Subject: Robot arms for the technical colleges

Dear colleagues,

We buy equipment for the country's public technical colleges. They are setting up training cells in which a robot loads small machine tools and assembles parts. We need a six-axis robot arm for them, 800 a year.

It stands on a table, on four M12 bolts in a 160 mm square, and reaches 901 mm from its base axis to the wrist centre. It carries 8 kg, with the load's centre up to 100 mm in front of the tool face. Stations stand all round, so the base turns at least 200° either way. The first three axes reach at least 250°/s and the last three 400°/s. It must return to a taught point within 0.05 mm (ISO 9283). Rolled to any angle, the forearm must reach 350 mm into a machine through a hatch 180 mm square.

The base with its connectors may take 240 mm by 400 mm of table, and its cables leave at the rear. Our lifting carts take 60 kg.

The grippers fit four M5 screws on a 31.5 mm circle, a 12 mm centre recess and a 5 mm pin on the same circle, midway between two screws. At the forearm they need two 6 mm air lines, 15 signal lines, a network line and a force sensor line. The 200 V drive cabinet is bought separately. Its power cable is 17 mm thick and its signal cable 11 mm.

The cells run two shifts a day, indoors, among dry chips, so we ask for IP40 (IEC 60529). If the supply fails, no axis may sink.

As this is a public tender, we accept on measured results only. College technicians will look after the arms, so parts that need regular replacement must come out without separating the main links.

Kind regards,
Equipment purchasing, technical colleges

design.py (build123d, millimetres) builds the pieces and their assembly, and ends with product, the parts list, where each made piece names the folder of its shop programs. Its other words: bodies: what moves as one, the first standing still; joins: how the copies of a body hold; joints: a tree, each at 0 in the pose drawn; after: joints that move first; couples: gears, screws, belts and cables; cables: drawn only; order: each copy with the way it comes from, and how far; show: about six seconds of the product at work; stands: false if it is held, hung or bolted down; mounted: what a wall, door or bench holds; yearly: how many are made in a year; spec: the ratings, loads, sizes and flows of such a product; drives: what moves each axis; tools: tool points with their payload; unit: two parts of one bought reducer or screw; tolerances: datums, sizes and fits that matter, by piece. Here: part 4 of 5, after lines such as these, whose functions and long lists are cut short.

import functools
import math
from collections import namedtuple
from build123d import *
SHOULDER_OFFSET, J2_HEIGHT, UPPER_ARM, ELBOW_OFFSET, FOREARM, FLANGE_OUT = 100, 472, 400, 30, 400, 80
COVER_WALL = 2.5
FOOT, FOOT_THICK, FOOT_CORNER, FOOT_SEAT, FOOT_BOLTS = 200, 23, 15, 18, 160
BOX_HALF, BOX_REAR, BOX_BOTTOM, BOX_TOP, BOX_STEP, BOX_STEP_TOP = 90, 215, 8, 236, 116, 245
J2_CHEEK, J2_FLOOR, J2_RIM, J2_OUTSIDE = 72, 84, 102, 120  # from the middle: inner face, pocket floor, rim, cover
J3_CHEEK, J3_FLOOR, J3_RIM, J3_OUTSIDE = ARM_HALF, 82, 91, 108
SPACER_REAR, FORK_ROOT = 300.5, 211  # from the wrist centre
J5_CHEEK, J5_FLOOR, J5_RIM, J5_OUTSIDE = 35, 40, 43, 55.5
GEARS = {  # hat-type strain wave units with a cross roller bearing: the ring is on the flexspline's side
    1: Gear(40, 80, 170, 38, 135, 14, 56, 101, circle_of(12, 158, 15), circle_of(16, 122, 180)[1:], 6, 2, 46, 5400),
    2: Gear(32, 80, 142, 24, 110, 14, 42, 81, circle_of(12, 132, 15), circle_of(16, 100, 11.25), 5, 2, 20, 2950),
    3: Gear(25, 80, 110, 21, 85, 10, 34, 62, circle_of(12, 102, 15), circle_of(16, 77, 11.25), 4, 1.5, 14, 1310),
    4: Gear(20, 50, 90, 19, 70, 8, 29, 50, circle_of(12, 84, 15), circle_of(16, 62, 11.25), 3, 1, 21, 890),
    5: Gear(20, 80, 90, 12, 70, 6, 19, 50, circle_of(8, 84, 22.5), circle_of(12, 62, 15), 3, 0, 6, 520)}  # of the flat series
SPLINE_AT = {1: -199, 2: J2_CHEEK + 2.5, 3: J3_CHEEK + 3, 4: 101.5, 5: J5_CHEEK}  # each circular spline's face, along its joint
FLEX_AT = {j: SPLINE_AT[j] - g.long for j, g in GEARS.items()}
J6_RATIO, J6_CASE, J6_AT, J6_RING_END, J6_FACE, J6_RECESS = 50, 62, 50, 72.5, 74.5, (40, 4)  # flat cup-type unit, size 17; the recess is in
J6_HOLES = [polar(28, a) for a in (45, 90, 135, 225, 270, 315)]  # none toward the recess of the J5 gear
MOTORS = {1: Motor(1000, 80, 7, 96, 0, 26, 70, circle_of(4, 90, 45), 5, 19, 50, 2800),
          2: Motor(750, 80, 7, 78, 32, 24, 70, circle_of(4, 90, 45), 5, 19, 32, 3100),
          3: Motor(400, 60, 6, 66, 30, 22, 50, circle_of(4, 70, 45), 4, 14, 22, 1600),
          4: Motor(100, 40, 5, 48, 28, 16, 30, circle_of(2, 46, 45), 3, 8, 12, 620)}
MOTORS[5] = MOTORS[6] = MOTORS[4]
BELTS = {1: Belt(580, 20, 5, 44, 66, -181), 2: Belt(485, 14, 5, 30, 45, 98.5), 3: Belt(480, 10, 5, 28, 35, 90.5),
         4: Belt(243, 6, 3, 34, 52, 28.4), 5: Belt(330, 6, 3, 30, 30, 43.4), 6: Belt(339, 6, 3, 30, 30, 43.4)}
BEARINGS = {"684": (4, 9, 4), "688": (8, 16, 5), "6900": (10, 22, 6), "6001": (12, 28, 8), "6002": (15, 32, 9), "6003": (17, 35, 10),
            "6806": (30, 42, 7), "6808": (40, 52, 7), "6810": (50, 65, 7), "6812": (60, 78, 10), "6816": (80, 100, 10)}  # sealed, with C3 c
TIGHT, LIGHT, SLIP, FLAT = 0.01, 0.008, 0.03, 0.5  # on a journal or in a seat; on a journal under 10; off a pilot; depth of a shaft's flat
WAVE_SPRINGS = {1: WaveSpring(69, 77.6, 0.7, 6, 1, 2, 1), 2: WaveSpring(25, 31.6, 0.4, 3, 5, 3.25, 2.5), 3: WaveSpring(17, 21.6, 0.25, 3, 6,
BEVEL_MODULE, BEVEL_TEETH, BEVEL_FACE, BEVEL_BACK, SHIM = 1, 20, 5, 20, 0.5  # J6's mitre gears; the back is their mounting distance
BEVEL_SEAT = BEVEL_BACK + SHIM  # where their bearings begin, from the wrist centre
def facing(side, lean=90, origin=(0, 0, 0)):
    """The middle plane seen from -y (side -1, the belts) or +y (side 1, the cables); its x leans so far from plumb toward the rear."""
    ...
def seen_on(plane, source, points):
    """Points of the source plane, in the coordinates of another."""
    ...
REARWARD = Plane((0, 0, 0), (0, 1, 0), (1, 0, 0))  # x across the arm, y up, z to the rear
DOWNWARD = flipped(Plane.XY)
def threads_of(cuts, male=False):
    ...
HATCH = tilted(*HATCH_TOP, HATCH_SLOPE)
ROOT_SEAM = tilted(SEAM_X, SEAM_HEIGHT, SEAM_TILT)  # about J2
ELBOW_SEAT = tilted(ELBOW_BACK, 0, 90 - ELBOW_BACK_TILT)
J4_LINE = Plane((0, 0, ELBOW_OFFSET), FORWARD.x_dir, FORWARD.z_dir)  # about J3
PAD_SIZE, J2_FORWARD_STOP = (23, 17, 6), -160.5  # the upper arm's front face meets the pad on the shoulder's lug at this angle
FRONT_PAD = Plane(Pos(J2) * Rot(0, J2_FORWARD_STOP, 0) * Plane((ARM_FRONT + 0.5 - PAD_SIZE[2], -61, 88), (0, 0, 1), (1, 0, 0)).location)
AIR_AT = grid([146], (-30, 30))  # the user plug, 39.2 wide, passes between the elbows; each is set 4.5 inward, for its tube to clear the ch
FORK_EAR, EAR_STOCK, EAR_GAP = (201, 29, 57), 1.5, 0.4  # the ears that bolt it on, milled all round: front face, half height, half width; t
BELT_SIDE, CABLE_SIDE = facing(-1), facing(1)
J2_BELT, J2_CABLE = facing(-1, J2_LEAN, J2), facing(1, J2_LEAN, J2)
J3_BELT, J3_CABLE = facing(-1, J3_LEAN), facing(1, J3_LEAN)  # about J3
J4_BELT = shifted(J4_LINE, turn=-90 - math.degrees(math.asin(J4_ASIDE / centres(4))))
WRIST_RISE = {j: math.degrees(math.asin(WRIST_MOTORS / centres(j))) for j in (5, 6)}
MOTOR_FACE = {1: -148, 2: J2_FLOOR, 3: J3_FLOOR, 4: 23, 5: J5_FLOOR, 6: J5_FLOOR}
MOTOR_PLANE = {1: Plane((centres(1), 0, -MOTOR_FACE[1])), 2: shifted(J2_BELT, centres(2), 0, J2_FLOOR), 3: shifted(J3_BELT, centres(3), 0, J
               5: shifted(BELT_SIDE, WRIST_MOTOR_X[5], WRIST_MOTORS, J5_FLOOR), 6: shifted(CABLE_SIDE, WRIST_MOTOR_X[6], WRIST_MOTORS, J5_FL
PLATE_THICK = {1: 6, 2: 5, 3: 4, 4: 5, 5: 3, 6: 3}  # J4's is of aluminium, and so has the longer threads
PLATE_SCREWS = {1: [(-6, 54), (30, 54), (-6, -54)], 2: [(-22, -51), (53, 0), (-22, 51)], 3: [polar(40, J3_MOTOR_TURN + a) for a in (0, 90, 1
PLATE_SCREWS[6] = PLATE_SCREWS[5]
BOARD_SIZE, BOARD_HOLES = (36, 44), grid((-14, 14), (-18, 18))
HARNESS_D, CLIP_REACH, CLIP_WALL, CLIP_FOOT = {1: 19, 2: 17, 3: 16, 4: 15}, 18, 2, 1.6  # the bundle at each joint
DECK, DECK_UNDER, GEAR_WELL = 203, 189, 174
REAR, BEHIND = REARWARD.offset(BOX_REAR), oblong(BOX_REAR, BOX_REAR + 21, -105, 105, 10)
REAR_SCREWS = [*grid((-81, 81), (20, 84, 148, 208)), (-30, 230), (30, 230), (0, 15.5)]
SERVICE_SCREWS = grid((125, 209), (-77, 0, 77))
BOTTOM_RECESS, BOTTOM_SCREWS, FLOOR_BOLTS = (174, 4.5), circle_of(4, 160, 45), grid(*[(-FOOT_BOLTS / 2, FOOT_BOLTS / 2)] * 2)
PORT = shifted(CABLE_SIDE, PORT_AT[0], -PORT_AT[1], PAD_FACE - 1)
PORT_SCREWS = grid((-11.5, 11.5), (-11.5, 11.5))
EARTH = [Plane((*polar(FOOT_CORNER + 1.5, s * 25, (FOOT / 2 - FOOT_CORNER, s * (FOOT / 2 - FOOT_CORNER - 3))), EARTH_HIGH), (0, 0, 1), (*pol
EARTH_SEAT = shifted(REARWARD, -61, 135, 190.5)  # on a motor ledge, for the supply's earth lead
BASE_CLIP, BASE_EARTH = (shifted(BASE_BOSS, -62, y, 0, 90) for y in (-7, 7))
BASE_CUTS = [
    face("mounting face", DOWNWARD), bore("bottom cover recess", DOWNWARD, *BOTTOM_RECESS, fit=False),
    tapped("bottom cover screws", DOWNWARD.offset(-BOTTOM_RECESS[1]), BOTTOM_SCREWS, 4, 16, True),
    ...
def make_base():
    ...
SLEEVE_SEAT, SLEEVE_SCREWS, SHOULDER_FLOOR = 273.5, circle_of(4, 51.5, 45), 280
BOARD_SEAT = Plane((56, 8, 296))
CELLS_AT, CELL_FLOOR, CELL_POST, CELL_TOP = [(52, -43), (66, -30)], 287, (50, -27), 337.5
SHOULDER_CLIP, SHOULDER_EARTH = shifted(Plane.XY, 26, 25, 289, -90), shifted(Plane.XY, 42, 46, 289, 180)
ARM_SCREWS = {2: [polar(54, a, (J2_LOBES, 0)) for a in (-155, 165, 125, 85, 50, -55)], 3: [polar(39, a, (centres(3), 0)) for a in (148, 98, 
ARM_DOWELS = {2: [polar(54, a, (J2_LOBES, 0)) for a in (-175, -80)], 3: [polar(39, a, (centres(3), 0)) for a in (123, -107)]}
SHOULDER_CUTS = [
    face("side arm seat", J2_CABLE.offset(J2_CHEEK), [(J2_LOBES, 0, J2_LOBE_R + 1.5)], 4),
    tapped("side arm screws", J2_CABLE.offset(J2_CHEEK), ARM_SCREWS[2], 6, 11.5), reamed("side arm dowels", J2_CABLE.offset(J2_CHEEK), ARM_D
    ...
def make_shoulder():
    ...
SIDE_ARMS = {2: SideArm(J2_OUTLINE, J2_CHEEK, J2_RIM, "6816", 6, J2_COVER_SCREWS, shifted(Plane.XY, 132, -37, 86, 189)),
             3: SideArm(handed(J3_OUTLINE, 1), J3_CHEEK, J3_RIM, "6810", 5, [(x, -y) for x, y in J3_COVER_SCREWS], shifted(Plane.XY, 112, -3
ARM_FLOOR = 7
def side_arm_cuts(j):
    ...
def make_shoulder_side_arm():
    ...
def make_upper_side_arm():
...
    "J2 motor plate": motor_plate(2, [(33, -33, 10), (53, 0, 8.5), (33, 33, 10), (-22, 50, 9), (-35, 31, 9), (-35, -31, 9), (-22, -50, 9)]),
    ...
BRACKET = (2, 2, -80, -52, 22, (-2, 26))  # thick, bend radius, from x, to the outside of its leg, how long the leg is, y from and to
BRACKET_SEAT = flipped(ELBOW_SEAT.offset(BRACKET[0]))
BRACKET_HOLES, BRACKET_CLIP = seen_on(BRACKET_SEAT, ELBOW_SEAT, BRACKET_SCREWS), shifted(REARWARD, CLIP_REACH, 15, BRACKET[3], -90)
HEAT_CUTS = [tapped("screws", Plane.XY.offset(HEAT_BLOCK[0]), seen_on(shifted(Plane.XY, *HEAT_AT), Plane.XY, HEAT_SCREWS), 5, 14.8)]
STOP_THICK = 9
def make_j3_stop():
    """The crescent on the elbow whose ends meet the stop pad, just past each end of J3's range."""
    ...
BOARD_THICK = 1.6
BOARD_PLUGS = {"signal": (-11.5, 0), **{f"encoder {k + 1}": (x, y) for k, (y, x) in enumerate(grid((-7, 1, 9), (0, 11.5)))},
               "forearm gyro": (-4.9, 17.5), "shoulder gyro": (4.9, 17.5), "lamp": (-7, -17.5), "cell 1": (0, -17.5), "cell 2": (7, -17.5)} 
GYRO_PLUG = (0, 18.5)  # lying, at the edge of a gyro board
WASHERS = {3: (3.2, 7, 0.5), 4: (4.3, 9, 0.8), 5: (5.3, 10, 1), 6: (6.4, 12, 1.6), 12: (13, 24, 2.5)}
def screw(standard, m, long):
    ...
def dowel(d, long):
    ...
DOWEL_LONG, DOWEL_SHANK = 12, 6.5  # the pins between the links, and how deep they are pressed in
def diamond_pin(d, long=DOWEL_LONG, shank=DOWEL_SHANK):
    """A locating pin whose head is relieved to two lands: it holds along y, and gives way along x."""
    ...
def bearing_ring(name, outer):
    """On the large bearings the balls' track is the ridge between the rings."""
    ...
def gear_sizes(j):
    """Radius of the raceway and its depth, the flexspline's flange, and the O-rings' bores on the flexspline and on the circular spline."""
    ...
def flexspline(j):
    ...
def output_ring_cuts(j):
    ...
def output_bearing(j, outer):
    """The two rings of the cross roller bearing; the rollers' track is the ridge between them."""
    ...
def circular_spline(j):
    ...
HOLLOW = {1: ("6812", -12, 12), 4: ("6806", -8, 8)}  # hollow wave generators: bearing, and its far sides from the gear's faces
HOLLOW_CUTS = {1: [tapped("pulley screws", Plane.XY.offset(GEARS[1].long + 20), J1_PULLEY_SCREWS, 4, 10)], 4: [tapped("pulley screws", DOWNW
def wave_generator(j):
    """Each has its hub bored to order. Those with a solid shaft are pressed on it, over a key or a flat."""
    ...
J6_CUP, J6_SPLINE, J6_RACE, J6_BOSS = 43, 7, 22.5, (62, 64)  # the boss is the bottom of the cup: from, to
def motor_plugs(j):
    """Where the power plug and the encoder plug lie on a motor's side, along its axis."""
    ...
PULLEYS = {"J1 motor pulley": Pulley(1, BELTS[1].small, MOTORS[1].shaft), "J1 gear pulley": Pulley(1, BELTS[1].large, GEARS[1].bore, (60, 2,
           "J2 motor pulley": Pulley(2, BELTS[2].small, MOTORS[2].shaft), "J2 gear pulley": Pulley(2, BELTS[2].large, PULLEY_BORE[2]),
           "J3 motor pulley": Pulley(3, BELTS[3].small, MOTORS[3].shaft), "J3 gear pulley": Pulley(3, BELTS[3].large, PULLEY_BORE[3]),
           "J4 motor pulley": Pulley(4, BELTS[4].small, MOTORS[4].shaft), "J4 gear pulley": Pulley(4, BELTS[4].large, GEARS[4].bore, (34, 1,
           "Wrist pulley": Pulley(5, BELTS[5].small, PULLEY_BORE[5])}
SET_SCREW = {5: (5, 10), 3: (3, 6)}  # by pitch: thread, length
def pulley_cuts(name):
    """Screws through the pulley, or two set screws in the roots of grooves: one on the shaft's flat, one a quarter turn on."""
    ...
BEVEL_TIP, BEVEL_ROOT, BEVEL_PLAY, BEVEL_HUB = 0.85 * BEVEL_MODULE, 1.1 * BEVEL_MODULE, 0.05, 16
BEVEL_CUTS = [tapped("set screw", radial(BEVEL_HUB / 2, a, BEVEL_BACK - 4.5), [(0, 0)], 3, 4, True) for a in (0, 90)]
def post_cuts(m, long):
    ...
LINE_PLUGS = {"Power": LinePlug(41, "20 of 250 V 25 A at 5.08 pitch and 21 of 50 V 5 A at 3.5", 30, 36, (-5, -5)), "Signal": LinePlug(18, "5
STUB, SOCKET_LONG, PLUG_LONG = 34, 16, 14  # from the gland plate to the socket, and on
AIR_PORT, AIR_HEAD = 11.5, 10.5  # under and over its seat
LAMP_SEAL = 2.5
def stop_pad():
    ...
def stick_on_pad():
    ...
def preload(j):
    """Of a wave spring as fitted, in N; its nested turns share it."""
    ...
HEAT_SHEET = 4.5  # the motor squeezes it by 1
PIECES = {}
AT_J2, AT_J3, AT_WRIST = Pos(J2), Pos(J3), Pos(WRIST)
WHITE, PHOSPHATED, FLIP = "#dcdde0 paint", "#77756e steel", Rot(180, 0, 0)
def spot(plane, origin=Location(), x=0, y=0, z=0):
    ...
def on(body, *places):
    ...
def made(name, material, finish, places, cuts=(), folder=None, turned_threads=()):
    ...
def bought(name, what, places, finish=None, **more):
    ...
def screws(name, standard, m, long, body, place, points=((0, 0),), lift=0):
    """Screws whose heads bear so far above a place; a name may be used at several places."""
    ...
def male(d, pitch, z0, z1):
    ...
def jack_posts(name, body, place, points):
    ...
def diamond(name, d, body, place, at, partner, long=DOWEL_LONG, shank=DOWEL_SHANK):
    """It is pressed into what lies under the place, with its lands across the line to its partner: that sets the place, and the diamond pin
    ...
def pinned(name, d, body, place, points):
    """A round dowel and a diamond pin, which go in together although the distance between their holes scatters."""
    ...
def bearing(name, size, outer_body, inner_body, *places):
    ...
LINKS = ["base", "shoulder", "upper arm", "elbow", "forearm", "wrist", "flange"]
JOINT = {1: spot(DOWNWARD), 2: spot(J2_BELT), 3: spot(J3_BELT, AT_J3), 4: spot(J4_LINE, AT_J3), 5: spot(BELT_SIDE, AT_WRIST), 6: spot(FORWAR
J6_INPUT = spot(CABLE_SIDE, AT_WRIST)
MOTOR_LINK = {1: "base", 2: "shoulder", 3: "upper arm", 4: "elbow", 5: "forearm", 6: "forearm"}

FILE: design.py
MOTOR_AT = {j: spot(MOTOR_PLANE[j], origin) for j, origin in ((1, Location()), (2, Location()), (3, AT_J3), (4, AT_J3), (5, AT_WRIST), (6, AT_WRIST))}
BELT_AT = {**JOINT, 4: spot(J4_BELT, AT_J3), 5: JOINT[5] * Rot(0, 0, WRIST_RISE[5]), 6: J6_INPUT * Rot(0, 0, WRIST_RISE[6])}
WAIST_AT, PANEL = spot(ROOT_SEAM, AT_J2), spot(REAR, z=PANEL_THICK)
ARM_AT = {2: spot(J2_CABLE), 3: spot(J3_CABLE, AT_J3)}
FORK_SIDES = [spot(facing(s), AT_WRIST, z=J5_RIM) for s in (-1, 1)]

# ---------------------------------------------------------------- links and covers
for name, body, place, cuts in [
        ("Base", "base", Location(), BASE_CUTS), ("Shoulder", "shoulder", Location(), SHOULDER_CUTS), ("Shoulder side arm", "shoulder", ARM_AT[2], side_arm_cuts(2)),
        ("Upper arm root", "upper arm", AT_J2, [*ROOT_CUTS, BARREL_HOLE]), ("Upper arm waist", "upper arm", WAIST_AT, WAIST_CUTS), ("Upper arm head", "upper arm", AT_J3, HEAD_CUTS),
        ("Upper side arm", "upper arm", ARM_AT[3], side_arm_cuts(3)), ("Elbow", "elbow", AT_J3, ELBOW_CUTS), ("Forearm spacer", "forearm", AT_WRIST, SPACER_CUTS),
        ("Fork", "forearm", AT_WRIST, FORK_CUTS), ("Wrist housing", "wrist", AT_WRIST, WRIST_CUTS)]:
    made(name, "aluminium A356", WHITE, on(body, place), cuts)

for name, kind, body, places in [
        ("Shoulder cover", "shoulder", "shoulder", [JOINT[2] * Pos(0, 0, J2_RIM), ARM_AT[2] * Pos(0, 0, J2_RIM)]), ("Centre cover", "centre", "shoulder", [spot(HATCH)]),
        ("Upper arm belt cover", "belt", "upper arm", [JOINT[3] * Pos(0, 0, J3_RIM)]), ("Upper arm cable cover", "cable", "upper arm", [ARM_AT[3] * Pos(0, 0, J3_RIM)]),
        ("Elbow cover", "elbow", "elbow", [spot(ELBOW_SEAT, AT_J3)]), ("Forearm cover", "forearm", "forearm", FORK_SIDES)]:
    made(name, "PC-ABS V0", "#dcdde0 plastic", on(body, *places))
    for place in places:
        screws(f"{name} screw", "ISO7045", 4, 10, body, place, [at for at, _ in COVERS[kind][2]], COVER_WALL)

for j, name, body in ((2, "Shoulder side arm", "shoulder"), (3, "Upper side arm", "upper arm")):
    arm = SIDE_ARMS[j]
    screws(f"{name} screw", "ISO4762", arm.m, {2: 16, 3: 20}[j], body, ARM_AT[j], ARM_SCREWS[j], arm.inner + ARM_FLOOR - 1)
    pinned(name, arm.m, body, ARM_AT[j] * Pos(0, 0, arm.inner), ARM_DOWELS[j])
    bearing(f"J{j} support bearing", arm.bearing, body, LINKS[j], ARM_AT[j] * Pos(0, 0, arm.inner + 1))
screws("Waist screw", "ISO4762", 6, 20, "upper arm", WAIST_AT, WAIST_SCREWS, WAIST_NOTCH)
screws("Head screw", "ISO4762", 6, 25, "upper arm", spot(HEAD_UNDER, AT_J3), [(x, -y) for x, y in HEAD_SCREWS], WAIST_LID)
pinned("Waist", 6, "upper arm", WAIST_AT, WAIST_DOWELS)
pinned("Head", 6, "upper arm", spot(HEAD_UNDER, AT_J3), [(x, -y) for x, y in HEAD_DOWELS])
screws("Fork screw", "ISO4762", 5, 20, "forearm", JOINT[6], FORK_SCREWS, -FORK_EAR[0])
pinned("Fork", 5, "forearm", JOINT[6] * Pos(0, 0, -FORK_ROOT), FORK_DOWELS)
made("J3 stop", "aluminium 6061-T6", "aluminium", on("elbow", spot(STOP_SEAT, AT_J3)))
screws("J3 stop screw", "ISO4762", 4, 10, "elbow", spot(STOP_SEAT, AT_J3), STOP_SCREWS, STOP_THICK - 4.3)
bought("J3 stop dowel", "ISO2338 6x12", on("elbow", *[spot(STOP_SEAT, AT_J3, x, y, -6.5) for x, y in STOP_DOWELS]))
bought("J3 stop pin", "ISO2338 10x22", on("upper arm", spot(STOP_PIN, AT_J3, z=-STOP_PIN_DEEP)))
bought("J3 stop pad", "urethane bumper sleeve 16 x 9, for a 10 mm pin", on("upper arm", spot(STOP_PIN, AT_J3)), "grey rubber", material="TPU", grams=1)
bought("J2 stop pad", "self-adhesive urethane bumper {} x {} x {}".format(*PAD_SIZE), [("upper arm", spot(ROOT_PAD, AT_J2)), ("shoulder", spot(FRONT_PAD))], "grey rubber", material="TPU", grams=3)

# ---------------------------------------------------------------- gears
for j, gear in GEARS.items():
    unit = f"strain wave reducer unit, size {gear.size}, {gear.ratio}:1, {'flat ' * (j == 5)}hat type with cross roller bearing"
    spline_body, flex_body = (LINKS[j], LINKS[j - 1]) if j == 4 else (LINKS[j - 1], LINKS[j])
    place = JOINT[j] * Pos(0, 0, FLEX_AT[j])
    for part, body, share, more in (("circular spline", spline_body, 0.13, {}), ("output bearing inner", spline_body, 0.28, {"threads": threads_of(output_ring_cuts(j))}), ("flexspline", flex_body, 0.08, {}),
                                    ("output bearing outer", flex_body, 0.34, {}), ("wave generator", f"J{j} input", 0.17, {"threads": threads_of(HOLLOW_CUTS[j])} if j in HOLLOW else {})):
        bought(f"J{j} {part}", unit, on(body, place), "steel", material="alloy steel 42CrMo4", grams=round(share * gear.grams), **more)
    wall = {1: SPLINE_AT[1] * -1 - DECK_UNDER, 2: J2_FLOOR + 0.5 - SPLINE_AT[2], 3: J3_FLOOR - SPLINE_AT[3], 4: SPACER_WALL, 5: J5_FLOOR - J5_CHEEK}[j]
    screws(f"J{j} spline screw", "ISO4762", gear.m, {1: 30, 2: 30, 3: 25, 4: 20, 5: 16}[j], spline_body, place, gear.spline_holes, gear.long + wall)
    screws(f"J{j} ring screw", "ISO4762", gear.m, {1: 50, 2: 35, 3: 30, 4: 28, 5: 20}[j], flex_body, place, gear.ring_holes, gear.ring)
    if gear.cord:
        for part, body, inside, z in (("flexspline", flex_body, gear_sizes(j)[3], 0.28 * gear.cord), ("spline", spline_body, gear_sizes(j)[4], gear.long - 0.28 * gear.cord)):
            bought(f"J{j} {part} O-ring", f"ORING {inside}x{gear.cord:g}", on(body, place * Pos(0, 0, z)), material="rubber NBR")


def preloaded(j, place, grams):
    bore, outside, strip, waves, turns, free, fitted = WAVE_SPRINGS[j]
    kind = f"nested wave spring washer, {turns} turns" if turns > 1 else "wave spring washer"
    bought(f"J{j} wave washer", f"{kind}, {bore} x {outside} x {strip}, {waves} waves, {free} high when free, {preload(j):.0f} N at {fitted}", on(LINKS[j], place), "blackened steel", material="spring steel", grams=grams)


for j, (size, below, above) in HOLLOW.items():
    place, wide = JOINT[j] * Pos(0, 0, FLEX_AT[j]), BEARINGS[size][2]
    bodies = ("shoulder", "base") if j == 1 else ("elbow", "forearm")
    bearing(f"J{j} flexspline side bearing", size, bodies[0], f"J{j} input", place * Pos(0, 0, below))
    bearing(f"J{j} spline side bearing", size, bodies[1], f"J{j} input", place * Pos(0, 0, GEARS[j].long + above - wide))
    preloaded(j, place * Pos(0, 0, below - WAVE_SPRINGS[j].fitted if j == 1 else GEARS[j].long + above), 5 if j == 1 else 2)
for j, (inboard, outboard) in INPUT_BEARINGS.items():
    low = FLEX_AT[j] - 1 - BEARINGS[inboard][2]
    made(f"J{j} input shaft", "alloy steel 42CrMo4", "blackened steel", on(f"J{j} input", JOINT[j]))
    bought(f"J{j} key", "parallel key DIN 6885 A {0} x {0} x {1}".format(*KEYS[j]), on(f"J{j} input", spot(key_plane(j), JOINT[j])), "steel", material="steel C45", grams=3)
    bearing(f"J{j} inboard bearing", inboard, LINKS[j], f"J{j} input", JOINT[j] * Pos(0, 0, low))
    bearing(f"J{j} outboard bearing", outboard, LINKS[j - 1], f"J{j} input", JOINT[j] * Pos(0, 0, SPLINE_AT[j] + 1))
    preloaded(j, JOINT[j] * Pos(0, 0, low - WAVE_SPRINGS[j].fitted), 5 if j == 2 else 2)
for j, (_, thick, _, _) in CIRCLIPS.items():
    bought(f"J{j} circlip", f"circlip DIN 471 {GEARS[j].bore} x {thick}", on(f"J{j} input", JOINT[j] * Pos(0, 0, FLEX_AT[j] + hub_start(j) - thick)), "blackened steel", material="spring steel", flexible=True)
made("J1 sleeve", "aluminium 6061-T6", "aluminium", on("shoulder", spot(DOWNWARD, z=-SLEEVE_SEAT)))
screws("J1 sleeve screw", "ISO4762", 3, 8, "shoulder", spot(DOWNWARD, z=-SLEEVE_SEAT), SLEEVE_SCREWS, 2.5)
made("J4 sleeve", "aluminium 6061-T6", "aluminium", on("forearm", JOINT[4] * Pos(0, 0, SPACER_BOSS + 2) * FLIP))
screws("J4 sleeve screw", "ISO4762", 3, 6, "forearm", JOINT[4], J4_SLEEVE_SCREWS, SPACER_BOSS + 2)
made("J4 pulley spacer", "aluminium 6061-T6", "aluminium", on("J4 input", JOINT[4]))

# ---------------------------------------------------------------- wrist
made("J5 input shaft", "alloy steel 42CrMo4", "blackened steel", on("J5 input", JOINT[5]))
bearing("J5 inboard bearing", "684", "wrist", "J5 input", JOINT[5] * Pos(0, 0, FLEX_AT[5] - 4.5))
bearing("J5 outboard bearing", "688", "forearm", "J5 input", JOINT[5] * Pos(0, 0, J5_CHEEK))
made("J5 bearing holder", "steel C45", "blackened steel", on("forearm", JOINT[5]))
made("Wrist trunnion", "steel C45", "blackened steel", on("wrist", J6_INPUT))

screws("Trunnion screw", "ISO4762", 2.5, 12, "wrist", J6_INPUT, TRUNNION_SCREWS, TRUNNION_END - 3)
bearing("J5 support bearing", "6808", "forearm", "wrist", J6_INPUT * Pos(0, 0, J5_RIM - 7))
made("J6 input shaft", "alloy steel 42CrMo4", "blackened steel", on("J6 input", J6_INPUT))
bearing("J6 input bearing", "688", "wrist", "J6 input", J6_INPUT * Pos(0, 0, BEVEL_SEAT), J6_INPUT * Pos(0, 0, TRUNNION_END - 6.5))
J6_SHAFT = JOINT[6] * Rot(0, 0, 180 / BEVEL_TEETH)  # half a tooth on, to mesh
made("J6 cartridge", "aluminium 6061-T6", "aluminium", on("wrist", JOINT[6]))
screws("Cartridge screw", "ISO7380", 3, 8, "wrist", JOINT[6], CARTRIDGE_SCREWS, CARTRIDGE_END)
made("J6 gear shaft", "alloy steel 42CrMo4", "blackened steel", on("J6 gear shaft", J6_SHAFT), ROUNDS["J6 gear shaft"].cuts)
bought("J6 clamp washer", "large washer ISO 7093, {} x {} x {}".format(*J6_CLAMP), on("J6 gear shaft", J6_SHAFT * Pos(0, 0, J6_HUB[1])), "zinc steel", material="steel C45", grams=0.4)
screws("J6 clamp screw", "ISO4762", 3, 6, "J6 gear shaft", J6_SHAFT, lift=J6_HUB[1] + J6_CLAMP[2])
bearing("J6 shaft bearing", "688", "wrist", "J6 gear shaft", JOINT[6] * Pos(0, 0, BEVEL_SEAT), JOINT[6] * Pos(0, 0, CARTRIDGE_END - 5))
BEVELS = [("J6 input", J6_INPUT), ("J6 gear shaft", J6_SHAFT)]
bought("Bevel gear", f"spiral mitre gear of a matched pair, module {BEVEL_MODULE}, {BEVEL_TEETH} teeth, hardened and ground, bore 8, backlash {BEVEL_PLAY}", BEVELS, "steel", material="case-hardening steel 16MnCr5", grams=14, threads=threads_of(BEVEL_CUTS))
bought("Bevel shim", f"shim washer 8 x 10, {SHIM} nominal, chosen in steps of 0.02 to set the mesh", [(body, place * Pos(0, 0, BEVEL_BACK)) for body, place in BEVELS], "steel", material="spring steel", grams=0.1)
for body, place in BEVELS:
    for cut, flat in zip(BEVEL_CUTS, (FLAT, 0)):
        screws("Bevel set screw", "ISO4026", 3, 4, body, spot(cut.plane, place), lift=-flat)
for part, body, grams in (("circular spline", "wrist", 90), ("output bearing outer", "wrist", 180), ("output bearing inner", "flange", 115), ("flexspline", "flange", 25), ("wave generator", "J6 gear shaft", 50)):
    bought(f"J6 {part}", f"strain wave reducer unit, size 17, {J6_RATIO}:1, flat cup type with cross roller bearing", on(body, J6_SHAFT if part == "wave generator" else JOINT[6]), "steel", material="alloy steel 42CrMo4", grams=grams)
screws("J6 ring screw", "ISO4762", 3, 28, "wrist", JOINT[6], J6_HOLES, J6_RING_END)
made("Tool flange", "steel C45", PHOSPHATED, on("flange", JOINT[6]), ROUNDS["Tool flange"].cuts, turned_threads=[male(*RING_THREAD, FLANGE_OUT, RING_RELIEF[2])])
made("Flange ring", "steel C45", PHOSPHATED, on("flange", JOINT[6]), turned_threads=[{**male(*RING_THREAD, RING_SEAT, RING_FACE), "male": False}])
screws("Flange screw", "ISO4762", 4, 14, "flange", JOINT[6] * FLIP, [(x, -y) for x, y in FLANGE_SCREWS], -J6_BOSS[0])
diamond("Flange", FLANGE_PIN[0], "flange", spot(FLANGE_BACK, JOINT[6]), *seen_on(FLANGE_BACK, Plane.XY, [FLANGE_DOWEL, (0, 0)]), *FLANGE_PIN[1:])
made("Grease cover", "stainless steel 304", "stainless steel", on("wrist", spot(GREASE, AT_WRIST)))
bought("Grease O-ring", "ORING 6.5x1", on("wrist", spot(GREASE, AT_WRIST, z=-0.3)), material="rubber NBR")
screws("Grease cover screw", "ISO4762", 3, 6, "wrist", spot(GREASE, AT_WRIST), GREASE_SCREWS, SUB_THICK)

# ---------------------------------------------------------------- motors, pulleys and belts
MOTOR_PARTS = {j: ("stator", "rotor", "brake", "encoder") if MOTORS[j].brake else ("stator", "rotor", "encoder") for j in MOTORS}
for j, motor in MOTORS.items():
    link, place, spec, long = MOTOR_LINK[j], MOTOR_AT[j], BELTS[j], pulley_long(j)
    unit = f"AC servo motor 200 V {motor.watts} W, {motor.side} square, flatted shaft {motor.shaft} x {motor.shaft_long} to order, with 17-bit absolute encoder" + (" and 24 V brake" if motor.brake else "")
    shares = {"stator": 0.55 if motor.brake else 0.73, "rotor": 0.22, "brake": 0.18, "encoder": 0.05}
    for part in MOTOR_PARTS[j]:
        bought(f"J{j} motor {part}", unit, on(f"J{j} motor" if part == "rotor" else link, place * Rot(0, 0, MOTOR_TURN[j])), {"stator": "black paint", "encoder": "dark red plastic"}.get(part, "steel"), grams=round(shares[part] * motor.grams))
    plate = f"J{j} motor plate" if j < 5 else "Wrist motor plate"
    metal = ("aluminium 5052-H32", "aluminium") if j == 4 else ("mild steel S235", "zinc steel")  # at J4 all the motor's heat leaves by the plate's two ears
    made(f"J{j} motor plate", *metal, on(link, place), PLATES[plate].cuts, plate)
    screws(f"J{j} motor screw", "ISO4762", motor.m, {1: 12, 2: 12, 3: 10, 4: 10}.get(j, 8), link, place * FLIP, [(x, -y) for x, y in motor_holes(j)], motor.flange)
    m, seat = PLATE_M[j], place * FLIP if j == 4 else place * Pos(0, 0, PLATE_THICK[j])
    bought(f"J{j} plate washer", f"ISO7089 M{m}", on(link, *[seat * Pos(x, y) for x, y in PLATE_SCREWS[j]]))
    screws(f"J{j} plate screw", "ISO4762", m, {1: 30, 2: 16, 3: 12, 4: 12}.get(j, 10), link, seat, PLATE_SCREWS[j], WASHERS[m][2])
    places = {"motor": place * Rot(0, 0, MOTOR_TURN[j]) * Pos(0, 0, MOTOR_FACE[1] - spec.at - long if j == 1 else spec.at - MOTOR_FACE[j]),
              "gear": JOINT[1] * Pos(0, 0, spec.at) if j == 1 else (J6_INPUT if j == 6 else JOINT[j]) * Pos(0, 0, spec.at + long) * FLIP}
    for end, body in (("motor", f"J{j} motor"), ("gear", f"J{j} input")):
        kind = f"J{j} {end} pulley" if j < 5 else "Wrist pulley"
        wheel, cuts = PULLEYS[kind], pulley_cuts(kind)
        bought(f"J{j} {end} pulley", f"timing pulley HTD {spec.pitch}M, {wheel.teeth} teeth, for a {spec.wide} mm belt, one flange, bore {wheel.bore} H7", on(body, places[end]), "aluminium", material="aluminium 7075-T6", threads=threads_of(cuts))
        if wheel.recess:
            screws(f"J{j} pulley screw", "ISO4762", wheel.recess[2], {1: 30, 4: 25}[j], body, places[end], wheel.screws, long)
        else:
            m, length = SET_SCREW[spec.pitch]
            for cut, flat in zip(cuts, (FLAT, 0)):
                screws(f"J{j} {end} set screw", "ISO4026", m, length, body, spot(cut.plane, places[end]), lift=length - cut.more - flat)
    bought(f"J{j} belt", f"toothed belt HTD {spec.long}-{spec.pitch}M-{spec.wide}", on(link, BELT_AT[j] * Pos(0, 0, spec.at + (long - spec.wide) / 2)), "black rubber", material="rubber CR", grams=round(spec.long * spec.wide * spec.pitch / 1300))
BRAKE_AT = MOTOR_AT[1] * Pos(0, 0, PLATE_THICK[1] + BRAKE_LIFT)
bought("Brake post", f"hexagon spacer M4 x {BRAKE_LIFT}, male-female", on("base", *[BRAKE_AT * Pos(x, y, -BRAKE_LIFT) for x, y in BRAKE_POSTS]), "zinc steel", grams=9, threads=[male(4, 0.7, 0, -6), *threads_of(post_cuts(4, BRAKE_LIFT))])
made("Brake plate", "mild steel S235", "zinc steel", on("base", BRAKE_AT), PLATES["Brake plate"].cuts)
bought("Brake dowel", "ISO2338 5x40", on("base", *[MOTOR_AT[1] * Pos(x, y) for x, y in BRAKE_DOWELS]))
screws("Brake plate screw", "ISO4762", 4, 20, "base", BRAKE_AT, BRAKE_POSTS, BRAKE_PLATE)
for part, body, grams in (("J1 brake", "base", 480), ("J1 brake disc", "J1 motor", 70)):
    bought(part, f"spring-applied brake 24 V 11 W, 4 N m, with a {BRAKE_SPIGOT[0]} mm spigot", on(body, BRAKE_AT * Pos(0, 0, BRAKE_PLATE) * Rot(0, 0, MOTOR_TURN[1] * (body != "base"))), "steel", grams=grams)
screws("Brake screw", "ISO4762", 4, 25, "base", BRAKE_AT, BRAKE_SCREWS, BRAKE_PLATE + BRAKE[1])

# ---------------------------------------------------------------- the base's plates and sockets
for name, body, material, finish, place, standard, m, long, points in [
        ("Connector plate", "base", "steel DC01", WHITE, spot(REAR), "ISO7380", 4, 10, REAR_SCREWS), ("Gland plate", "base", "steel DC01", WHITE, PANEL, "ISO7380", 3, 5, SUB_SCREWS),
        ("Service cover", "base", "stainless steel 304", "stainless steel", Pos(0, 0, BOX_TOP), "ISO7380", 4, 10, SERVICE_SCREWS),
        ("Bottom cover", "base", "steel DC01", "zinc steel", spot(DOWNWARD, z=-BOTTOM_RECESS[1]), "ISO7380", 4, 8, BOTTOM_SCREWS),
        ("Port cover", "base", "stainless steel 304", "stainless steel", spot(PORT), "ISO7380", 3, 6, PORT_SCREWS),
        ("Elbow lid", "elbow", "steel DC01", WHITE, spot(ELBOW_TOP, AT_J3, *LID_AT), "ISO7380", 3, 6, LID_SCREWS),
        ("Spacer lid", "forearm", "steel DC01", WHITE, spot(SPACER_LID, AT_WRIST), "ISO7380", 3, 6, SPACER_LID_SCREWS),
        ("Cell strap", "shoulder", "acetal (POM)", "white plastic", Pos(0, 0, CELL_TOP), "ISO7045", 3, 8, [CELL_POST])]:
    made(name, material, finish, on(body, place), PLATES[name].cuts)
    screws(f"{name} screw", standard, m, long, body, place, points, PLATES[name].thick)
made("Heat block", "aluminium 6061-T6", "aluminium", on("base", spot(REAR, Location(), *HEAT_AT, -HEAT_BLOCK[0])), HEAT_CUTS)
bought("Thermal sheet", f"silicone thermal gap pad {HEAT_SHEET} thick, self-adhesive", on("base", spot(REAR, Location(), *HEAT_AT, -HEAT_BLOCK[0] - HEAT_SHEET)), "grey rubber", material="silicone", grams=12)
screws("Heat block screw", "ISO7380", 5, 16, "base", PANEL, HEAT_SCREWS)
for (name, d), (x, y) in zip(CONTROLLER_CABLES.items(), GLANDS_AT):
    bought(f"{name} gland", f"cable gland M25 x 1.5, polyamide, on a screened {name.lower()} cable of {d} mm", on("base", PANEL * Pos(x, y, SUB_THICK)), "black plastic", material="PA6", grams=22 + 2 * d, threads=[male(25, 1.5, 0, -11)])
    for part in ("socket", "plug"):
        bought(f"{name} {part}", f"wire-to-wire connector, keyed and latched, {LINE_PLUGS[name].ways} ways: {LINE_PLUGS[name].rating}",
               on("base", PANEL * Pos(x, y, SUB_THICK - STUB - SOCKET_LONG)), "white plastic", material="PBT-GF30", grams=round(LINE_PLUGS[name].ways / 2))
bought("Gland nut", "lock nut M25 x 1.5, polyamide", on("base", *[PANEL * Pos(x, y, -6) for x, y in GLANDS_AT]), "black plastic", material="PA6", grams=4, threads=[{**male(25, 1.5, 0, 6), "male": False}])
bought("Air inlet", "bulkhead push-in fitting for 6 mm tube, M12 x 1", on("base", *[PANEL * Pos(x, y) for x, y in AIR_INLETS]), "dark grey plastic", grams=14, threads=[male(12, 1, 0, -10)])
for name, z, more in (("Round socket", 0, {"grams": 18, "threads": [male(12, 1, 0, -10)]}), ("Round socket plug", -10, {"grams": 2})):
    bought(name, "M12 panel socket with cap, and a keyed plug at its back, for the network or the force sensor", on("base", *[PANEL * Pos(x, y, z) for x, y in ROUND_SOCKETS]), "blackened steel", **more)
bought("Panel nut", "panel nut M12 x 1", on("base", *[spot(REAR, Location(), x, y, -3) for x, y in AIR_INLETS + ROUND_SOCKETS]), "steel", grams=2, threads=[{**male(12, 1, 0, 3), "male": False}])
for name, ways, use in (("Rear D-sub", 15, "user lines"), ("Brake release D-sub", 9, "brake release")):  # two shell sizes, so that neither takes the other's plug
    bought(name, f"D-sub socket, {ways} ways, crimp contacts, with cap: {use}", on("base", PANEL * Pos(*D_SUBS[ways])), "black plastic", grams=ways - 3)
jack_posts("Rear", "base", PANEL, D_SUB_SCREWS)
for plane in EARTH:
    screws("Earth screw", "ISO4762", 5, 8, "base", spot(plane))
FOOT_SEATS = [Pos(x, y, FOOT_SEAT) for x, y in FLOOR_BOLTS]  # the bolts go 20 deep into the table; that part of them is left off
bought("Floor washer", "ISO7089 M12", on("base", *FOOT_SEATS), "stainless steel")
bought("Floor bolt", "socket head bolt M12, class 12.9, drawn only down to the table", on("base", *[seat * Pos(0, 0, WASHERS[12][2]) for seat in FOOT_SEATS]), "zinc steel", material="bolt steel 23MnB4", grams=50)

# ---------------------------------------------------------------- what holds, guards and earths the harness
BRACKET_AT = spot(BRACKET_SEAT, AT_J3)
made("Cable bracket", "steel DC01", "zinc steel", on("elbow", BRACKET_AT))
screws("Bracket screw", "ISO4762", 4, 8, "elbow", spot(ELBOW_SEAT, AT_J3), BRACKET_SCREWS, BRACKET[0])
CLIPS = {1: [("base", spot(BASE_CLIP)), ("shoulder", spot(SHOULDER_CLIP))], 2: [("shoulder", spot(SIDE_ARMS[2].clip, ARM_AT[2])), ("upper arm", spot(ROOT_CLIP, AT_J2))],
         3: [("upper arm", spot(SIDE_ARMS[3].clip, ARM_AT[3])), ("elbow", spot(BRACKET_CLIP, BRACKET_AT))], 4: [("forearm", spot(FORK_CLIP, AT_WRIST))]}  # one on each side of each joint; the elbow's serves J3 and J4
LINERS_AT = {1: on("shoulder", spot(DOWNWARD, z=SLEEVE_LONG[1] - SLEEVE_SEAT)), 2: on("upper arm", spot(CABLE_SIDE, AT_J2, z=J2_CHEEK + 11)), 3: on("elbow", spot(CABLE_SIDE, AT_J3, z=J3_CHEEK + 8)),
             4: on("forearm", JOINT[4] * Pos(0, 0, SPACER_BOSS + 2), JOINT[4] * Pos(0, 0, SPACER_BOSS + 2 - SLEEVE_LONG[4]) * FLIP)}
for j, places in CLIPS.items():
    bought(f"J{j} harness clip", f"rubber-lined loop clamp DIN 3016, {HARNESS_D[j]} mm", places, "zinc steel", material="steel DC01", grams=8)
    for body, place in places:
        screws(f"J{j} clip screw", "ISO4762", 4, 8, body, place, lift=CLIP_FOOT)
    made(f"J{j} liner", "acetal (POM)", "white plastic", LINERS_AT[j])
bought("J3 clip nut", "ISO4032 M4", on("elbow", CLIPS[3][1][1] * Pos(0, 0, -BRACKET[0] - 3.2)))
LUGS = [("base", spot(EARTH_SEAT) * Rot(0, 0, -135)), ("base", spot(BASE_EARTH)), ("shoulder", spot(SHOULDER_EARTH)), ("upper arm", spot(ROOT_EARTH, AT_J2)),
        ("elbow", spot(ELBOW_EARTH, AT_J3)), ("forearm", spot(FORK_EARTH, AT_WRIST))]  # the supply's, and then the chain from link to link
bought("Earth terminal", "ring terminal M4, 2.5 mm2, with a toothed face", LUGS, "steel", material="copper", grams=1)
for body, place in LUGS:
    screws("Earth terminal screw", "ISO4762", 4, 8, body, place, lift=0.8)

# ---------------------------------------------------------------- boards, cells, lamp and user fittings
BOARD_AT, STACK, FORK_BOARD_AT, FORK_POSTS = spot(BOARD_SEAT), 14, spot(FORK_BOARD, AT_WRIST), 6
BATTERY_BOARD_AT, GYROS_AT = BOARD_AT * Pos(0, 0, BOARD_THICK + STACK), [("shoulder", BOARD_AT), ("forearm", FORK_BOARD_AT * Pos(0, 0, FORK_POSTS))]
made("Battery board", "FR4", "green", on("shoulder", BATTERY_BOARD_AT))
made("Gyro board", "FR4", "green", GYROS_AT)
for name, body, place, long in (("Shoulder", "shoulder", BOARD_AT * Pos(0, 0, BOARD_THICK), STACK), ("Forearm", "forearm", FORK_BOARD_AT, FORK_POSTS)):
    bought(f"{name} board post", f"hexagon spacer M3 x {long}, male-female", on(body, *[place * Pos(x, y) for x, y in BOARD_HOLES]), "brass", grams=round(long / 6), threads=[male(3, 0.5, 0, -6), *threads_of(post_cuts(3, long))])
    screws(f"{name} board screw", "ISO7045", 3, 5, body, place, BOARD_HOLES, long + BOARD_THICK)
bought("Cell", "lithium cell ER14505 3.6 V, size AA, with leads", on("shoulder", *[Pos(x, y, CELL_FLOOR) for x, y in CELLS_AT]), "purple plastic", grams=18)
LAMP = spot(ELBOW_TOP, AT_J3, *LAMP_AT, LAMP_SEAL)
bought("Lamp", "LED indicator lamp 5 V 0.1 W, orange, M8", on("elbow", LAMP), "#e8500f plastic", material="PC", grams=6, threads=[male(8, 1.25, -LAMP_SEAL, -LAMP_SEAL - 9)])
bought("Lamp washer", "polyamide washer 8.2 x 19.6 x 2.5", on("elbow", spot(ELBOW_TOP, AT_J3, *LAMP_AT)), "black plastic", material="PA6", grams=1)
screws("Elbow top screw", "ISO7045", 4, 6, "elbow", spot(ELBOW_TOP, AT_J3), TOP_SCREWS)
AIR_OUTLETS = [spot(AIR_SEAT, AT_WRIST, x, y) for x, y in AIR_AT]
bought("Air elbow", "bulkhead swivel elbow union, M12 x 1, with a push-in port for 6 mm tube at each end", on("forearm", *AIR_OUTLETS), "#e4e4e4 plastic", grams=14, threads=[male(12, 1, 0, -AIR_THREAD)])
screws("Hood screw", "ISO7045", 3, 5, "forearm", spot(HOOD_SEAT, AT_WRIST), HOOD_SCREWS)
USER_SOCKET = spot(HOOD_SOCKET, AT_WRIST, z=LID_THICK)
made("Socket plate", "stainless steel 304", "stainless steel", on("forearm", spot(HOOD_SOCKET, AT_WRIST)))
bought("User D-sub", "D-sub socket, 15 ways, crimp contacts, with cap: user lines, at the forearm", on("forearm", USER_SOCKET), "dark grey plastic", grams=12)
jack_posts("User", "forearm", USER_SOCKET, d_sub_screws(15))
WRIST_SOCKETS = [spot(SOCKET_WALL, side, z=SOCKET_GASKET) for side in FORK_SIDES]
for name, z, finish, more in (("Wrist socket", 0, "black plastic", {"grams": 8}), ("Wrist socket plug", -6, "black plastic", {"grams": 2}), ("Wrist socket gasket", -SOCKET_GASKET, "#c8c020 rubber", {"material": "silicone", "grams": 0.4})):
    bought(name, "flanged panel socket with its gasket, and a keyed plug at its back, for the network or the force sensor", on("forearm", *[place * Pos(0, 0, z) for place in WRIST_SOCKETS]), finish, **more)
for place in WRIST_SOCKETS:
    screws("Wrist socket screw", "ISO7045", 2.5, 10, "forearm", place, SOCKET_SCREWS, 2)
bought("Wrist socket nut", "ISO4032 M2.5", on("forearm", *[place * Pos(x, y, -SOCKET_GASKET - COVER_WALL - 2.15) for place in WRIST_SOCKETS for x, y in SOCKET_SCREWS]))


# ================================================================ the harness
# One round bundle runs from the base to the forearm, and each line keeps its lane in it. A clamp on each side of J1 to J4 grips it over a wrap of silicone sheet, so no twist or pull reaches a plug.
# Between the clamps it lies in a greased loop, laid with the joint in the middle of its range, and twists by 345 degrees a metre at most.
# The lines are laid-up cores with 0.15 to 0.25 of ETFE and no sheath, as in all slim arms: six of 0.3 mm2 make 3.3 mm, fifteen of 0.1 mm2 3.5, four pairs of 0.05 mm2 3.2, five of 0.08 mm2 2.
# Each has a hand's length to spare behind its plate, cover or plug, to take that off; the lines are drawn without it
Corner = namedtuple("Corner", "body at bend", defaults=(0,))
TRUNK_BEND, LEAST_BEND = 23, 3.2  # mm, of the bundle; diameters, of a line


def in_clip(j, k, along, bend=TRUNK_BEND):
    """A corner on the line through a clamp."""
    body, place = CLIPS[j][k]
    return Corner(body, (place * Pos(along, -CLIP_REACH, HARNESS_D[j] / 2 + CLIP_WALL)).position, bend)


def loop(body, place, *points):
    """Corners (x, y, z), or (x, y, z, radius), about a place."""
    return [Corner(body, (place * Pos(*p[:3])).position, *p[3:] or [TRUNK_BEND]) for p in points]


TRUNKS = {
    1: [*loop("base", Location(), (50, -56, 120.5, 0)), in_clip(1, 0, 63, 45), in_clip(1, 0, 7, 0), in_clip(1, 0, -55, 45),
        *loop("base", Location(), (64, 62, 104, 50), (64, -62, 80, 50), (-55, -62, 62, 33), (-55, 0, 52, 27), (0, 0, 52, 27), (0, 0, 130, 27)), in_clip(1, 1, 33, 25), in_clip(1, 1, -7, 0)],
    2: [*loop("shoulder", Location(), (10, 62, 308, 0)), in_clip(2, 0, -54), in_clip(2, 0, 178, 42), *loop("shoulder", ARM_AT[2], (-48, 47, 96.5, 43), (56, 44, 96.5), (56, -4, 96.5), (2, 0, 96.5)),
        in_clip(2, 1, -29), in_clip(2, 1, 16, 30), *loop("upper arm", AT_J2, (8, 12, 70, 0))],
    3: [*loop("upper arm", Location(), (-80, 20, 600, 0), (-73, 26, 657, 40)), in_clip(3, 0, -36, 30), in_clip(3, 0, 153), *loop("upper arm", ARM_AT[3], (-42, 20, 92), (13, 10, 92)),
        *loop("elbow", AT_J3, (14, 29, 4), (71, 32, -2)), in_clip(3, 1, 35), in_clip(3, 1, -7, 0)],
    4: [*loop("elbow", spot(J4_LINE, AT_J3), (0, 0, 4, 0)), *loop("forearm", spot(REARWARD, AT_WRIST), (0, 0, 258), (50, 3, 240), (42, -36, 283), (-44, -42, 270, 30), (-43, 33, 259, 35), (45, 34, 228, 35), (29, -32, 235, 30)),
        in_clip(4, 0, -41), in_clip(4, 0, 32), *loop("forearm", spot(REARWARD, AT_WRIST), (-10, 28, 192, 0))]}
LANES = {  # each line's place in the bundle, across and up
    1: {"air 1": (-3, 1.2), "air 2": (0.6, 6.1), "user": (2.8, 1.5), "network": (-7.6, -0.4), "force sensor": (0.3, -1.8), "power 2": (2.2, -6), "power 3": (6.4, -2.4),
        "power 4": (5.3, 5), "power 5": (7.1, 1.9), "power 6": (-5.2, 5.5), "signal": (-4.4, -4.7), "encoder 1": (-1.6, -8), "earth": (-7.5, 3.6)},
    2: {"air 1": (-2, -0.7), "air 2": (-0.7, 5.4), "user": (2.5, 1.5), "network": (-6.6, 0.6), "force sensor": (0.2, -4.7), "power 3": (5.6, -2), "power 4": (4.2, 5.2), "power 5": (6.3, 2.3),
        "power 6": (-5.3, 4), "earth": (-5.7, -4.6), "encoder 3": (4.4, -5.6), "encoder 4": (2.2, -6.8), "encoder 5": (-1.4, -7), "encoder 6": (-3.8, -6.1), "forearm gyro": (-6.7, -2.4), "lamp": (2.7, -4.1)},
    3: {"air 1": (-1.2, -2), "air 2": (-0.7, 4), "user": (3.1, 0.7), "network": (-6.1, -0.5), "force sensor": (1.5, -5.7), "power 4": (4.4, 4.3), "power 5": (5.8, -2),
        "power 6": (-5.4, 3), "earth": (6.8, 0.8), "encoder 4": (4.6, -4.8), "encoder 5": (-1.2, -6.5), "encoder 6": (-3.6, -5.6), "forearm gyro": (-5.6, -3.5), "lamp": (3, -2.4)},
    4: {"air 1": (-1, -1.6), "air 2": (0.9, 4.3), "user": (4.5, 0.7), "network": (-5.6, -0.3), "force sensor": (1.8, -5.6), "power 5": (4.6, -3.2),
        "power 6": (-4.7, 3.1), "earth": (-3.1, 5.5), "encoder 5": (-1, -6.1), "encoder 6": (-3.3, -5.2), "forearm gyro": (-5.2, -3.4)}}


def turn_at(before, corner, after):
    """The way into a corner, the axis of its turn, and the turn in degrees."""
    u, v = (corner - before).normalized(), (after - corner).normalized()
    angle = u.get_angle(v)
    return u, (u.cross(v).normalized() if angle > 0.5 else None), angle


def lane(name, joints):
    """A line's corners in the bundle, across these joints."""
    trunk = [(j, corner) for j, corners_ in TRUNKS.items() for corner in corners_]
    across_, up, found = Vector(0, 1, 0), Vector(0, 0, 1), []
    for k, (j, corner) in enumerate(trunk):
        u, axis, angle = turn_at(trunk[k - 1][1].at, corner.at, trunk[k + 1][1].at) if 0 < k < len(trunk) - 1 else (Vector(), None, 0)
        if j in joints:
            side = across_ * LANES[j][name][0] + up * LANES[j][name][1]
            inward = side.dot(axis.cross(u)) if axis else 0
            found.append(Corner(corner.body, corner.at + side - u * inward * math.tan(math.radians(angle / 2)), corner.bend and corner.bend - inward))
        across_, up = (v.rotate(Axis((0, 0, 0), axis), angle) if axis else v for v in (across_, up))
    return found


def cable(d, finish, *legs):
    """A line through corners and points, each with its body; its corners are rounded."""
    way, through = [corner for leg in legs for corner in leg], []
    for k, corner in enumerate(way):
        before, after = way[k - 1].at if k else corner.at * 2 - way[1].at, way[k + 1].at if k + 1 < len(way) else corner.at * 2 - way[k - 1].at
        u, axis, angle = turn_at(before, corner.at, after)
        if axis is None:
            through.append((corner.body, corner.at, u))
            continue
        r, steps = max(corner.bend, LEAST_BEND * d), math.ceil(angle / 31)
        spoke = u.cross(axis) * r
        centre = corner.at - u * r * math.tan(math.radians(angle / 2)) - spoke
        through += [(corner.body, centre + spoke.rotate(Axis((0, 0, 0), axis), angle * n / steps), u.rotate(Axis((0, 0, 0), axis), angle * n / steps)) for n in range(steps + 1)]
    return {"d": d, "finish": finish, "through": [[body, [round(v, 2) + 0 for v in at], [round(v, 3) + 0 for v in u]] for body, at, u in through]}


def via(body, *points):
    return [Corner(body, p.position if isinstance(p, Location) else Vector(p)) for p in points]


def into(body, place, lead):
    """A straight run that ends at a place, against its z."""
    return via(body, place * Pos(0, 0, lead), place)


def motor_plug(j, which, lead):
    """Into a motor's power plug (0) or encoder plug (1); at J2 and J3 they are angled."""
    side, z = MOTORS[j].side, motor_plugs(j)[which]
    mouth = Pos(0.465 * side, -0.13 * side, z) * Rot(90, 0, 0) if j in (2, 3) else Pos(side / 2, 0, z) * Rot(0, 90, 0)
    return into(MOTOR_LINK[j], MOTOR_AT[j] * Rot(0, 0, MOTOR_TURN[j]) * mouth, lead)

def board_plug(name, rise):
    return into("shoulder", BATTERY_BOARD_AT * Pos(*BOARD_PLUGS[name], BOARD_THICK + 2), rise)[::-1]


def gyro_plug(k, lead):
    body, place = GYROS_AT[k]
    return into(body, place * Pos(*GYRO_PLUG, BOARD_THICK + 1.5) * Rot(-90, 0, 0), lead)


def from_panel(at, deep, lead):
    """From so deep behind the face of the connector plate straight into the base."""
    return into("base", PANEL * Pos(*at) * Pos(0, 0, -deep) * FLIP, lead)[::-1]


def from_plug(name, lead):
    """From the back of the power plug."""
    return from_panel(Vector(GLANDS_AT[0]) + IN_PLUG[name], PLUG_DEEP, lead)


def lug(k, side, lead):
    body, place = LUGS[k]
    return into(body, place * Pos(8, 1.1 * side, 2.2) * Rot(0, 90, 0), lead)


IN_PLUG = {"power 1": (-5, -10), "power 2": (4, -10), "power 3": (4, -2), "power 4": (4, 4), "power 5": (4, 10), "power 6": (-1, 10), "J1 brake": (-6, 11), "brake release": (-7, 4), "earth": (-7, -2)}
PLUG_DEEP = STUB + SOCKET_LONG + PLUG_LONG - SUB_THICK
POWER, SIGNAL, AIR, GREEN_YELLOW = "black rubber", "grey rubber", "blue plastic", "yellow rubber"
ALL = (1, 2, 3, 4)
CABLES = {
    "power 1": cable(6, POWER, from_plug("power 1", 21), via("base", (134, -66, 74)), motor_plug(1, 0, 24)),
    "J1 brake": cable(3, POWER, from_plug("J1 brake", 30), via("base", (121, -60, 129), (134, -67, 170)), into("base", BRAKE_AT * Pos(0, -BRAKE[0] / 2, 14) * Rot(90, 0, 0), 13)),
    "brake release": cable(2.5, POWER, from_panel(D_SUBS[9], D_SUB_BODY[1], 11), via("base", (139, -66, 155), (128, -65, 138)), from_plug("brake release", 20)[::-1]),
    "earth": cable(2.5, GREEN_YELLOW, from_plug("earth", 9), via("base", (147, -74, 109)), lug(0, 0, 16)),
    "earth J1": cable(2.2, GREEN_YELLOW, lug(1, 0, 14)[::-1], via("base", (-64, -33, 110)), lane("earth", [1])[2:], via("shoulder", (14, 39, 291)), lug(2, -1, 13)),
    "earth J2": cable(2.2, GREEN_YELLOW, lug(2, 1, 13)[::-1], via("shoulder", (20, 49, 301)), lane("earth", [2]), via("upper arm", (-75, 15, 532), (-70, 2, 479)), lug(3, -1, 16)),
    "earth J3": cable(2.2, GREEN_YELLOW, lug(3, 1, 16)[::-1], via("upper arm", (-82, 4, 589)), lane("earth", [3]), via("elbow", (-81, 9, 898), (-75, 23, 902)), lug(4, 1, 16)),
    "earth J4": cable(2.2, GREEN_YELLOW, lug(4, -1, 16)[::-1], via("elbow", (-91, 7, 916)), lane("earth", [4]), via("forearm", (-325, -21, 926)), via("forearm", FORK_SIDES[1] * Pos(FORK_EARTH.origin.X, 32, -12)), lug(5, 0, 26)),
    "power 2": cable(6, POWER, from_plug("power 2", 14), via("base", (71, -51, 109)), lane("power 2", [1]), via("shoulder", (12, 64, 315), (29, 36, 342)), motor_plug(2, 0, 22)),
    "power 3": cable(5, POWER, from_plug("power 3", 14), via("base", (80, -46, 118)), lane("power 3", [1, 2]), via("upper arm", (-76, -4, 638)), motor_plug(3, 0, 16)),
    "power 4": cable(3.5, POWER, from_plug("power 4", 14), via("base", (68, -51, 125)), lane("power 4", [1, 2, 3]), via("elbow", (-101, 17, 894), (-98, 34, 867)), motor_plug(4, 0, 16)),
    "power 5": cable(3.5, POWER, from_plug("power 5", 14), via("base", (90, -46, 123)), lane("power 5", ALL), via("forearm", (-340, 13, 910)), motor_plug(5, 0, 12)),
    "power 6": cable(3.5, POWER, from_plug("power 6", 14), via("base", (84, -58, 128)), lane("power 6", ALL), via("forearm", (-319, -17, 925)), motor_plug(6, 0, 12)),
    "signal": cable(6, SIGNAL, from_panel(GLANDS_AT[1], PLUG_DEEP, 30), via("base", (73, -56, 106)), lane("signal", [1]), via("shoulder", (14, 60, 311), (22, 41, 370)), board_plug("signal", 42)[::-1]),
    "encoder 1": cable(2.5, SIGNAL, board_plug("encoder 1", 16), via("shoulder", (22, 40, 320), (12, 39, 310)), lane("encoder 1", [1])[::-1], via("base", (77, -52, 92), (147, -56, 36)), motor_plug(1, 1, 11)),
    "encoder 2": cable(2.5, SIGNAL, board_plug("encoder 2", 20), via("shoulder", (59, 8, 343)), motor_plug(2, 1, 12)),
    "encoder 3": cable(2.5, SIGNAL, board_plug("encoder 3", 20), via("shoulder", (12, 43, 323)), lane("encoder 3", [2]), via("upper arm", (-67, 7, 667)), motor_plug(3, 1, 14)),
    "encoder 4": cable(2.5, SIGNAL, board_plug("encoder 4", 23), via("shoulder", (14, 44, 327)), lane("encoder 4", [2, 3]), via("elbow", (-87, 3, 890), (-91, 21, 872)), motor_plug(4, 1, 20)),
    "encoder 5": cable(2.5, SIGNAL, board_plug("encoder 5", 16), via("shoulder", (50, 24, 334)), lane("encoder 5", ALL[1:]), via("forearm", (-314, 0, 919)), motor_plug(5, 1, 12)),
    "encoder 6": cable(2.5, SIGNAL, board_plug("encoder 6", 19), via("shoulder", (60, 22, 338)), lane("encoder 6", ALL[1:]), via("forearm", (-312, -5, 919)), motor_plug(6, 1, 12)),
    "shoulder gyro": cable(2.5, SIGNAL, board_plug("shoulder gyro", 13), via("shoulder", (57, 41, 327)), gyro_plug(0, 17.5)),
    "forearm gyro": cable(2.5, SIGNAL, board_plug("forearm gyro", 13), via("shoulder", (46, 37, 327)), lane("forearm gyro", ALL[1:]), via("forearm", (-348, 19, 930)), gyro_plug(1, 14.5)),
    "lamp": cable(2, SIGNAL, board_plug("lamp", 14), via("shoulder", (45, -5, 333), (7, 45, 317)), lane("lamp", [2, 3]), via("elbow", (-75, 12, 907)), into("elbow", LAMP * Pos(0, 0, -9 - LAMP_SEAL) * FLIP, 15)),
    "cell 1": cable(1.6, "red rubber", board_plug("cell 1", 13), via("shoulder", (35, -34, 329)), into("shoulder", Pos(CELLS_AT[0][0] - 7.15, CELLS_AT[0][1], 326) * Rot(0, -90, 0), 7)),
    "cell 2": cable(1.6, "red rubber", board_plug("cell 2", 11), into("shoulder", Pos(CELLS_AT[1][0], CELLS_AT[1][1] + 7.15, 326) * Rot(-90, 0, 0), 4)),
    "user": cable(4, SIGNAL, from_panel(D_SUBS[15], D_SUB_BODY[1], 10), via("base", (138, -60, 164), (61, -55, 125)), lane("user", ALL), via("forearm", (-334, -6, 931), (-335, -10, 905), (-310, 1, 904)),
                  into("forearm", USER_SOCKET * Pos(0, 0, -D_SUB_BODY[1]) * FLIP, 11)),
    "network": cable(3.5, SIGNAL, from_panel(ROUND_SOCKETS[0], 20, 10), via("base", (178, -58, 37), (95, -58, 98)), lane("network", ALL), via("forearm", (-325, -13, 924), (-339, -50, 935)), into("forearm", WRIST_SOCKETS[0] * Pos(0, 0, -16) * FLIP, 10)),
    "force sensor": cable(3, SIGNAL, from_panel(ROUND_SOCKETS[1], 20, 5), via("base", (159, -44, 52), (90, -45, 111)), lane("force sensor", ALL), via("forearm", (-321, 0, 919), (-324, 35, 870)),
                          into("forearm", WRIST_SOCKETS[1] * Pos(0, 0, -16) * FLIP, 10)),
    "air 1": cable(6, AIR, from_panel(AIR_INLETS[1], 6, 14), via("base", (144, -67, 197), (73, -63, 121)), lane("air 1", ALL), via("forearm", (-323, -5, 926)), into("forearm", AIR_OUTLETS[1] * Pos(0, 0, 6 - AIR_PORT) * FLIP, 28)),
    "air 2": cable(6, AIR, from_panel(AIR_INLETS[0], 6, 14), via("base", (150, -58, 179), (78, -58, 145)), lane("air 2", ALL), via("forearm", (-326, -12, 929)), into("forearm", AIR_OUTLETS[0] * Pos(0, 0, 6 - AIR_PORT) * FLIP, 28))}


def placed(name, shape):
    return [place * shape for _, place in PIECES[name].places]


if __name__ == "__main__":
    assembly = Compound(children=[
        *placed("Base", make_base()),  # Base
        *placed("Shoulder", make_shoulder()),  # Shoulder
        *placed("Shoulder side arm", make_shoulder_side_arm()),  # Shoulder side arm
        *placed("Upper arm root", make_upper_arm_root()),  # Upper arm root
        *placed("Upper arm waist", make_upper_arm_waist()),  # Upper arm waist
        *placed("Upper arm head", make_upper_arm_head()),  # Upper arm head
        *placed("Upper side arm", make_upper_side_arm()),  # Upper side arm
        *placed("Elbow", make_elbow()),  # Elbow
        *placed("Forearm spacer", make_forearm_spacer()),  # Forearm spacer
        *placed("Fork", make_fork()),  # Fork
        *placed("Wrist housing", make_wrist_housing()),  # Wrist housing
        *placed("Shoulder cover", make_shoulder_cover()),  # Shoulder cover
        *placed("Shoulder cover screw", screw("ISO7045", 4, 10)),  # Shoulder cover screw
        *placed("Centre cover", make_centre_cover()),  # Centre cover
        *placed("Centre cover screw", screw("ISO7045", 4, 10)),  # Centre cover screw
        *placed("Upper arm belt cover", make_upper_arm_belt_cover()),  # Upper arm belt cover
        *placed("Upper arm belt cover screw", screw("ISO7045", 4, 10)),  # Upper arm belt cover screw
        *placed("Upper arm cable cover", make_upper_arm_cable_cover()),  # Upper arm cable cover
        *placed("Upper arm cable cover screw", screw("ISO7045", 4, 10)),  # Upper arm cable cover screw
        *placed("Elbow cover", make_elbow_cover()),  # Elbow cover
        *placed("Elbow cover screw", screw("ISO7045", 4, 10)),  # Elbow cover screw
        *placed("Forearm cover", make_forearm_cover()),  # Forearm cover
        *placed("Forearm cover screw", screw("ISO7045", 4, 10)),  # Forearm cover screw
        *placed("Shoulder side arm screw", screw("ISO4762", 6, 16)),  # Shoulder side arm screw
        *placed("Shoulder side arm dowel", dowel(6, DOWEL_LONG)),  # Shoulder side arm dowel
        *placed("Shoulder side arm diamond pin", diamond_pin(6)),  # Shoulder side arm diamond pin
        *placed("J2 support bearing outer", bearing_ring("6816", True)),  # J2 support bearing outer
        *placed("J2 support bearing inner", bearing_ring("6816", False)),  # J2 support bearing inner
        *placed("Upper side arm screw", screw("ISO4762", 5, 20)),  # Upper side arm screw
        *placed("Upper side arm dowel", dowel(5, DOWEL_LONG)),  # Upper side arm dowel
        *placed("Upper side arm diamond pin", diamond_pin(5)),  # Upper side arm diamond pin
        *placed("J3 support bearing outer", bearing_ring("6810", True)),  # J3 support bearing outer
        *placed("J3 support bearing inner", bearing_ring("6810", False)),  # J3 support bearing inner
        *placed("Waist screw", screw("ISO4762", 6, 20)),  # Waist screw
        *placed("Head screw", screw("ISO4762", 6, 25)),  # Head screw
        *placed("Waist dowel", dowel(6, DOWEL_LONG)),  # Waist dowel
        *placed("Waist diamond pin", diamond_pin(6)),  # Waist diamond pin
        *placed("Head dowel", dowel(6, DOWEL_LONG)),  # Head dowel
        *placed("Head diamond pin", diamond_pin(6)),  # Head diamond pin
        *placed("Fork screw", screw("ISO4762", 5, 20)),  # Fork screw
        *placed("Fork dowel", dowel(5, DOWEL_LONG)),  # Fork dowel
        *placed("Fork diamond pin", diamond_pin(5)),  # Fork diamond pin
        *placed("J3 stop", make_j3_stop()),  # J3 stop
        *placed("J3 stop screw", screw("ISO4762", 4, 10)),  # J3 stop screw
        *placed("J3 stop dowel", dowel(6, 12)),  # J3 stop dowel
        *placed("J3 stop pin", dowel(10, 22)),  # J3 stop pin
        *placed("J3 stop pad", stop_pad()),  # J3 stop pad
        *placed("J2 stop pad", stick_on_pad()),  # J2 stop pad
        *placed("J1 circular spline", circular_spline(1)),  # J1 circular spline
        *placed("J1 output bearing inner", output_bearing(1, False)),  # J1 output bearing inner
        *placed("J1 flexspline", flexspline(1)),  # J1 flexspline
        *placed("J1 output bearing outer", output_bearing(1, True)),  # J1 output bearing outer
        *placed("J1 wave generator", wave_generator(1)),  # J1 wave generator
        *placed("J1 spline screw", screw("ISO4762", 6, 30)),  # J1 spline screw
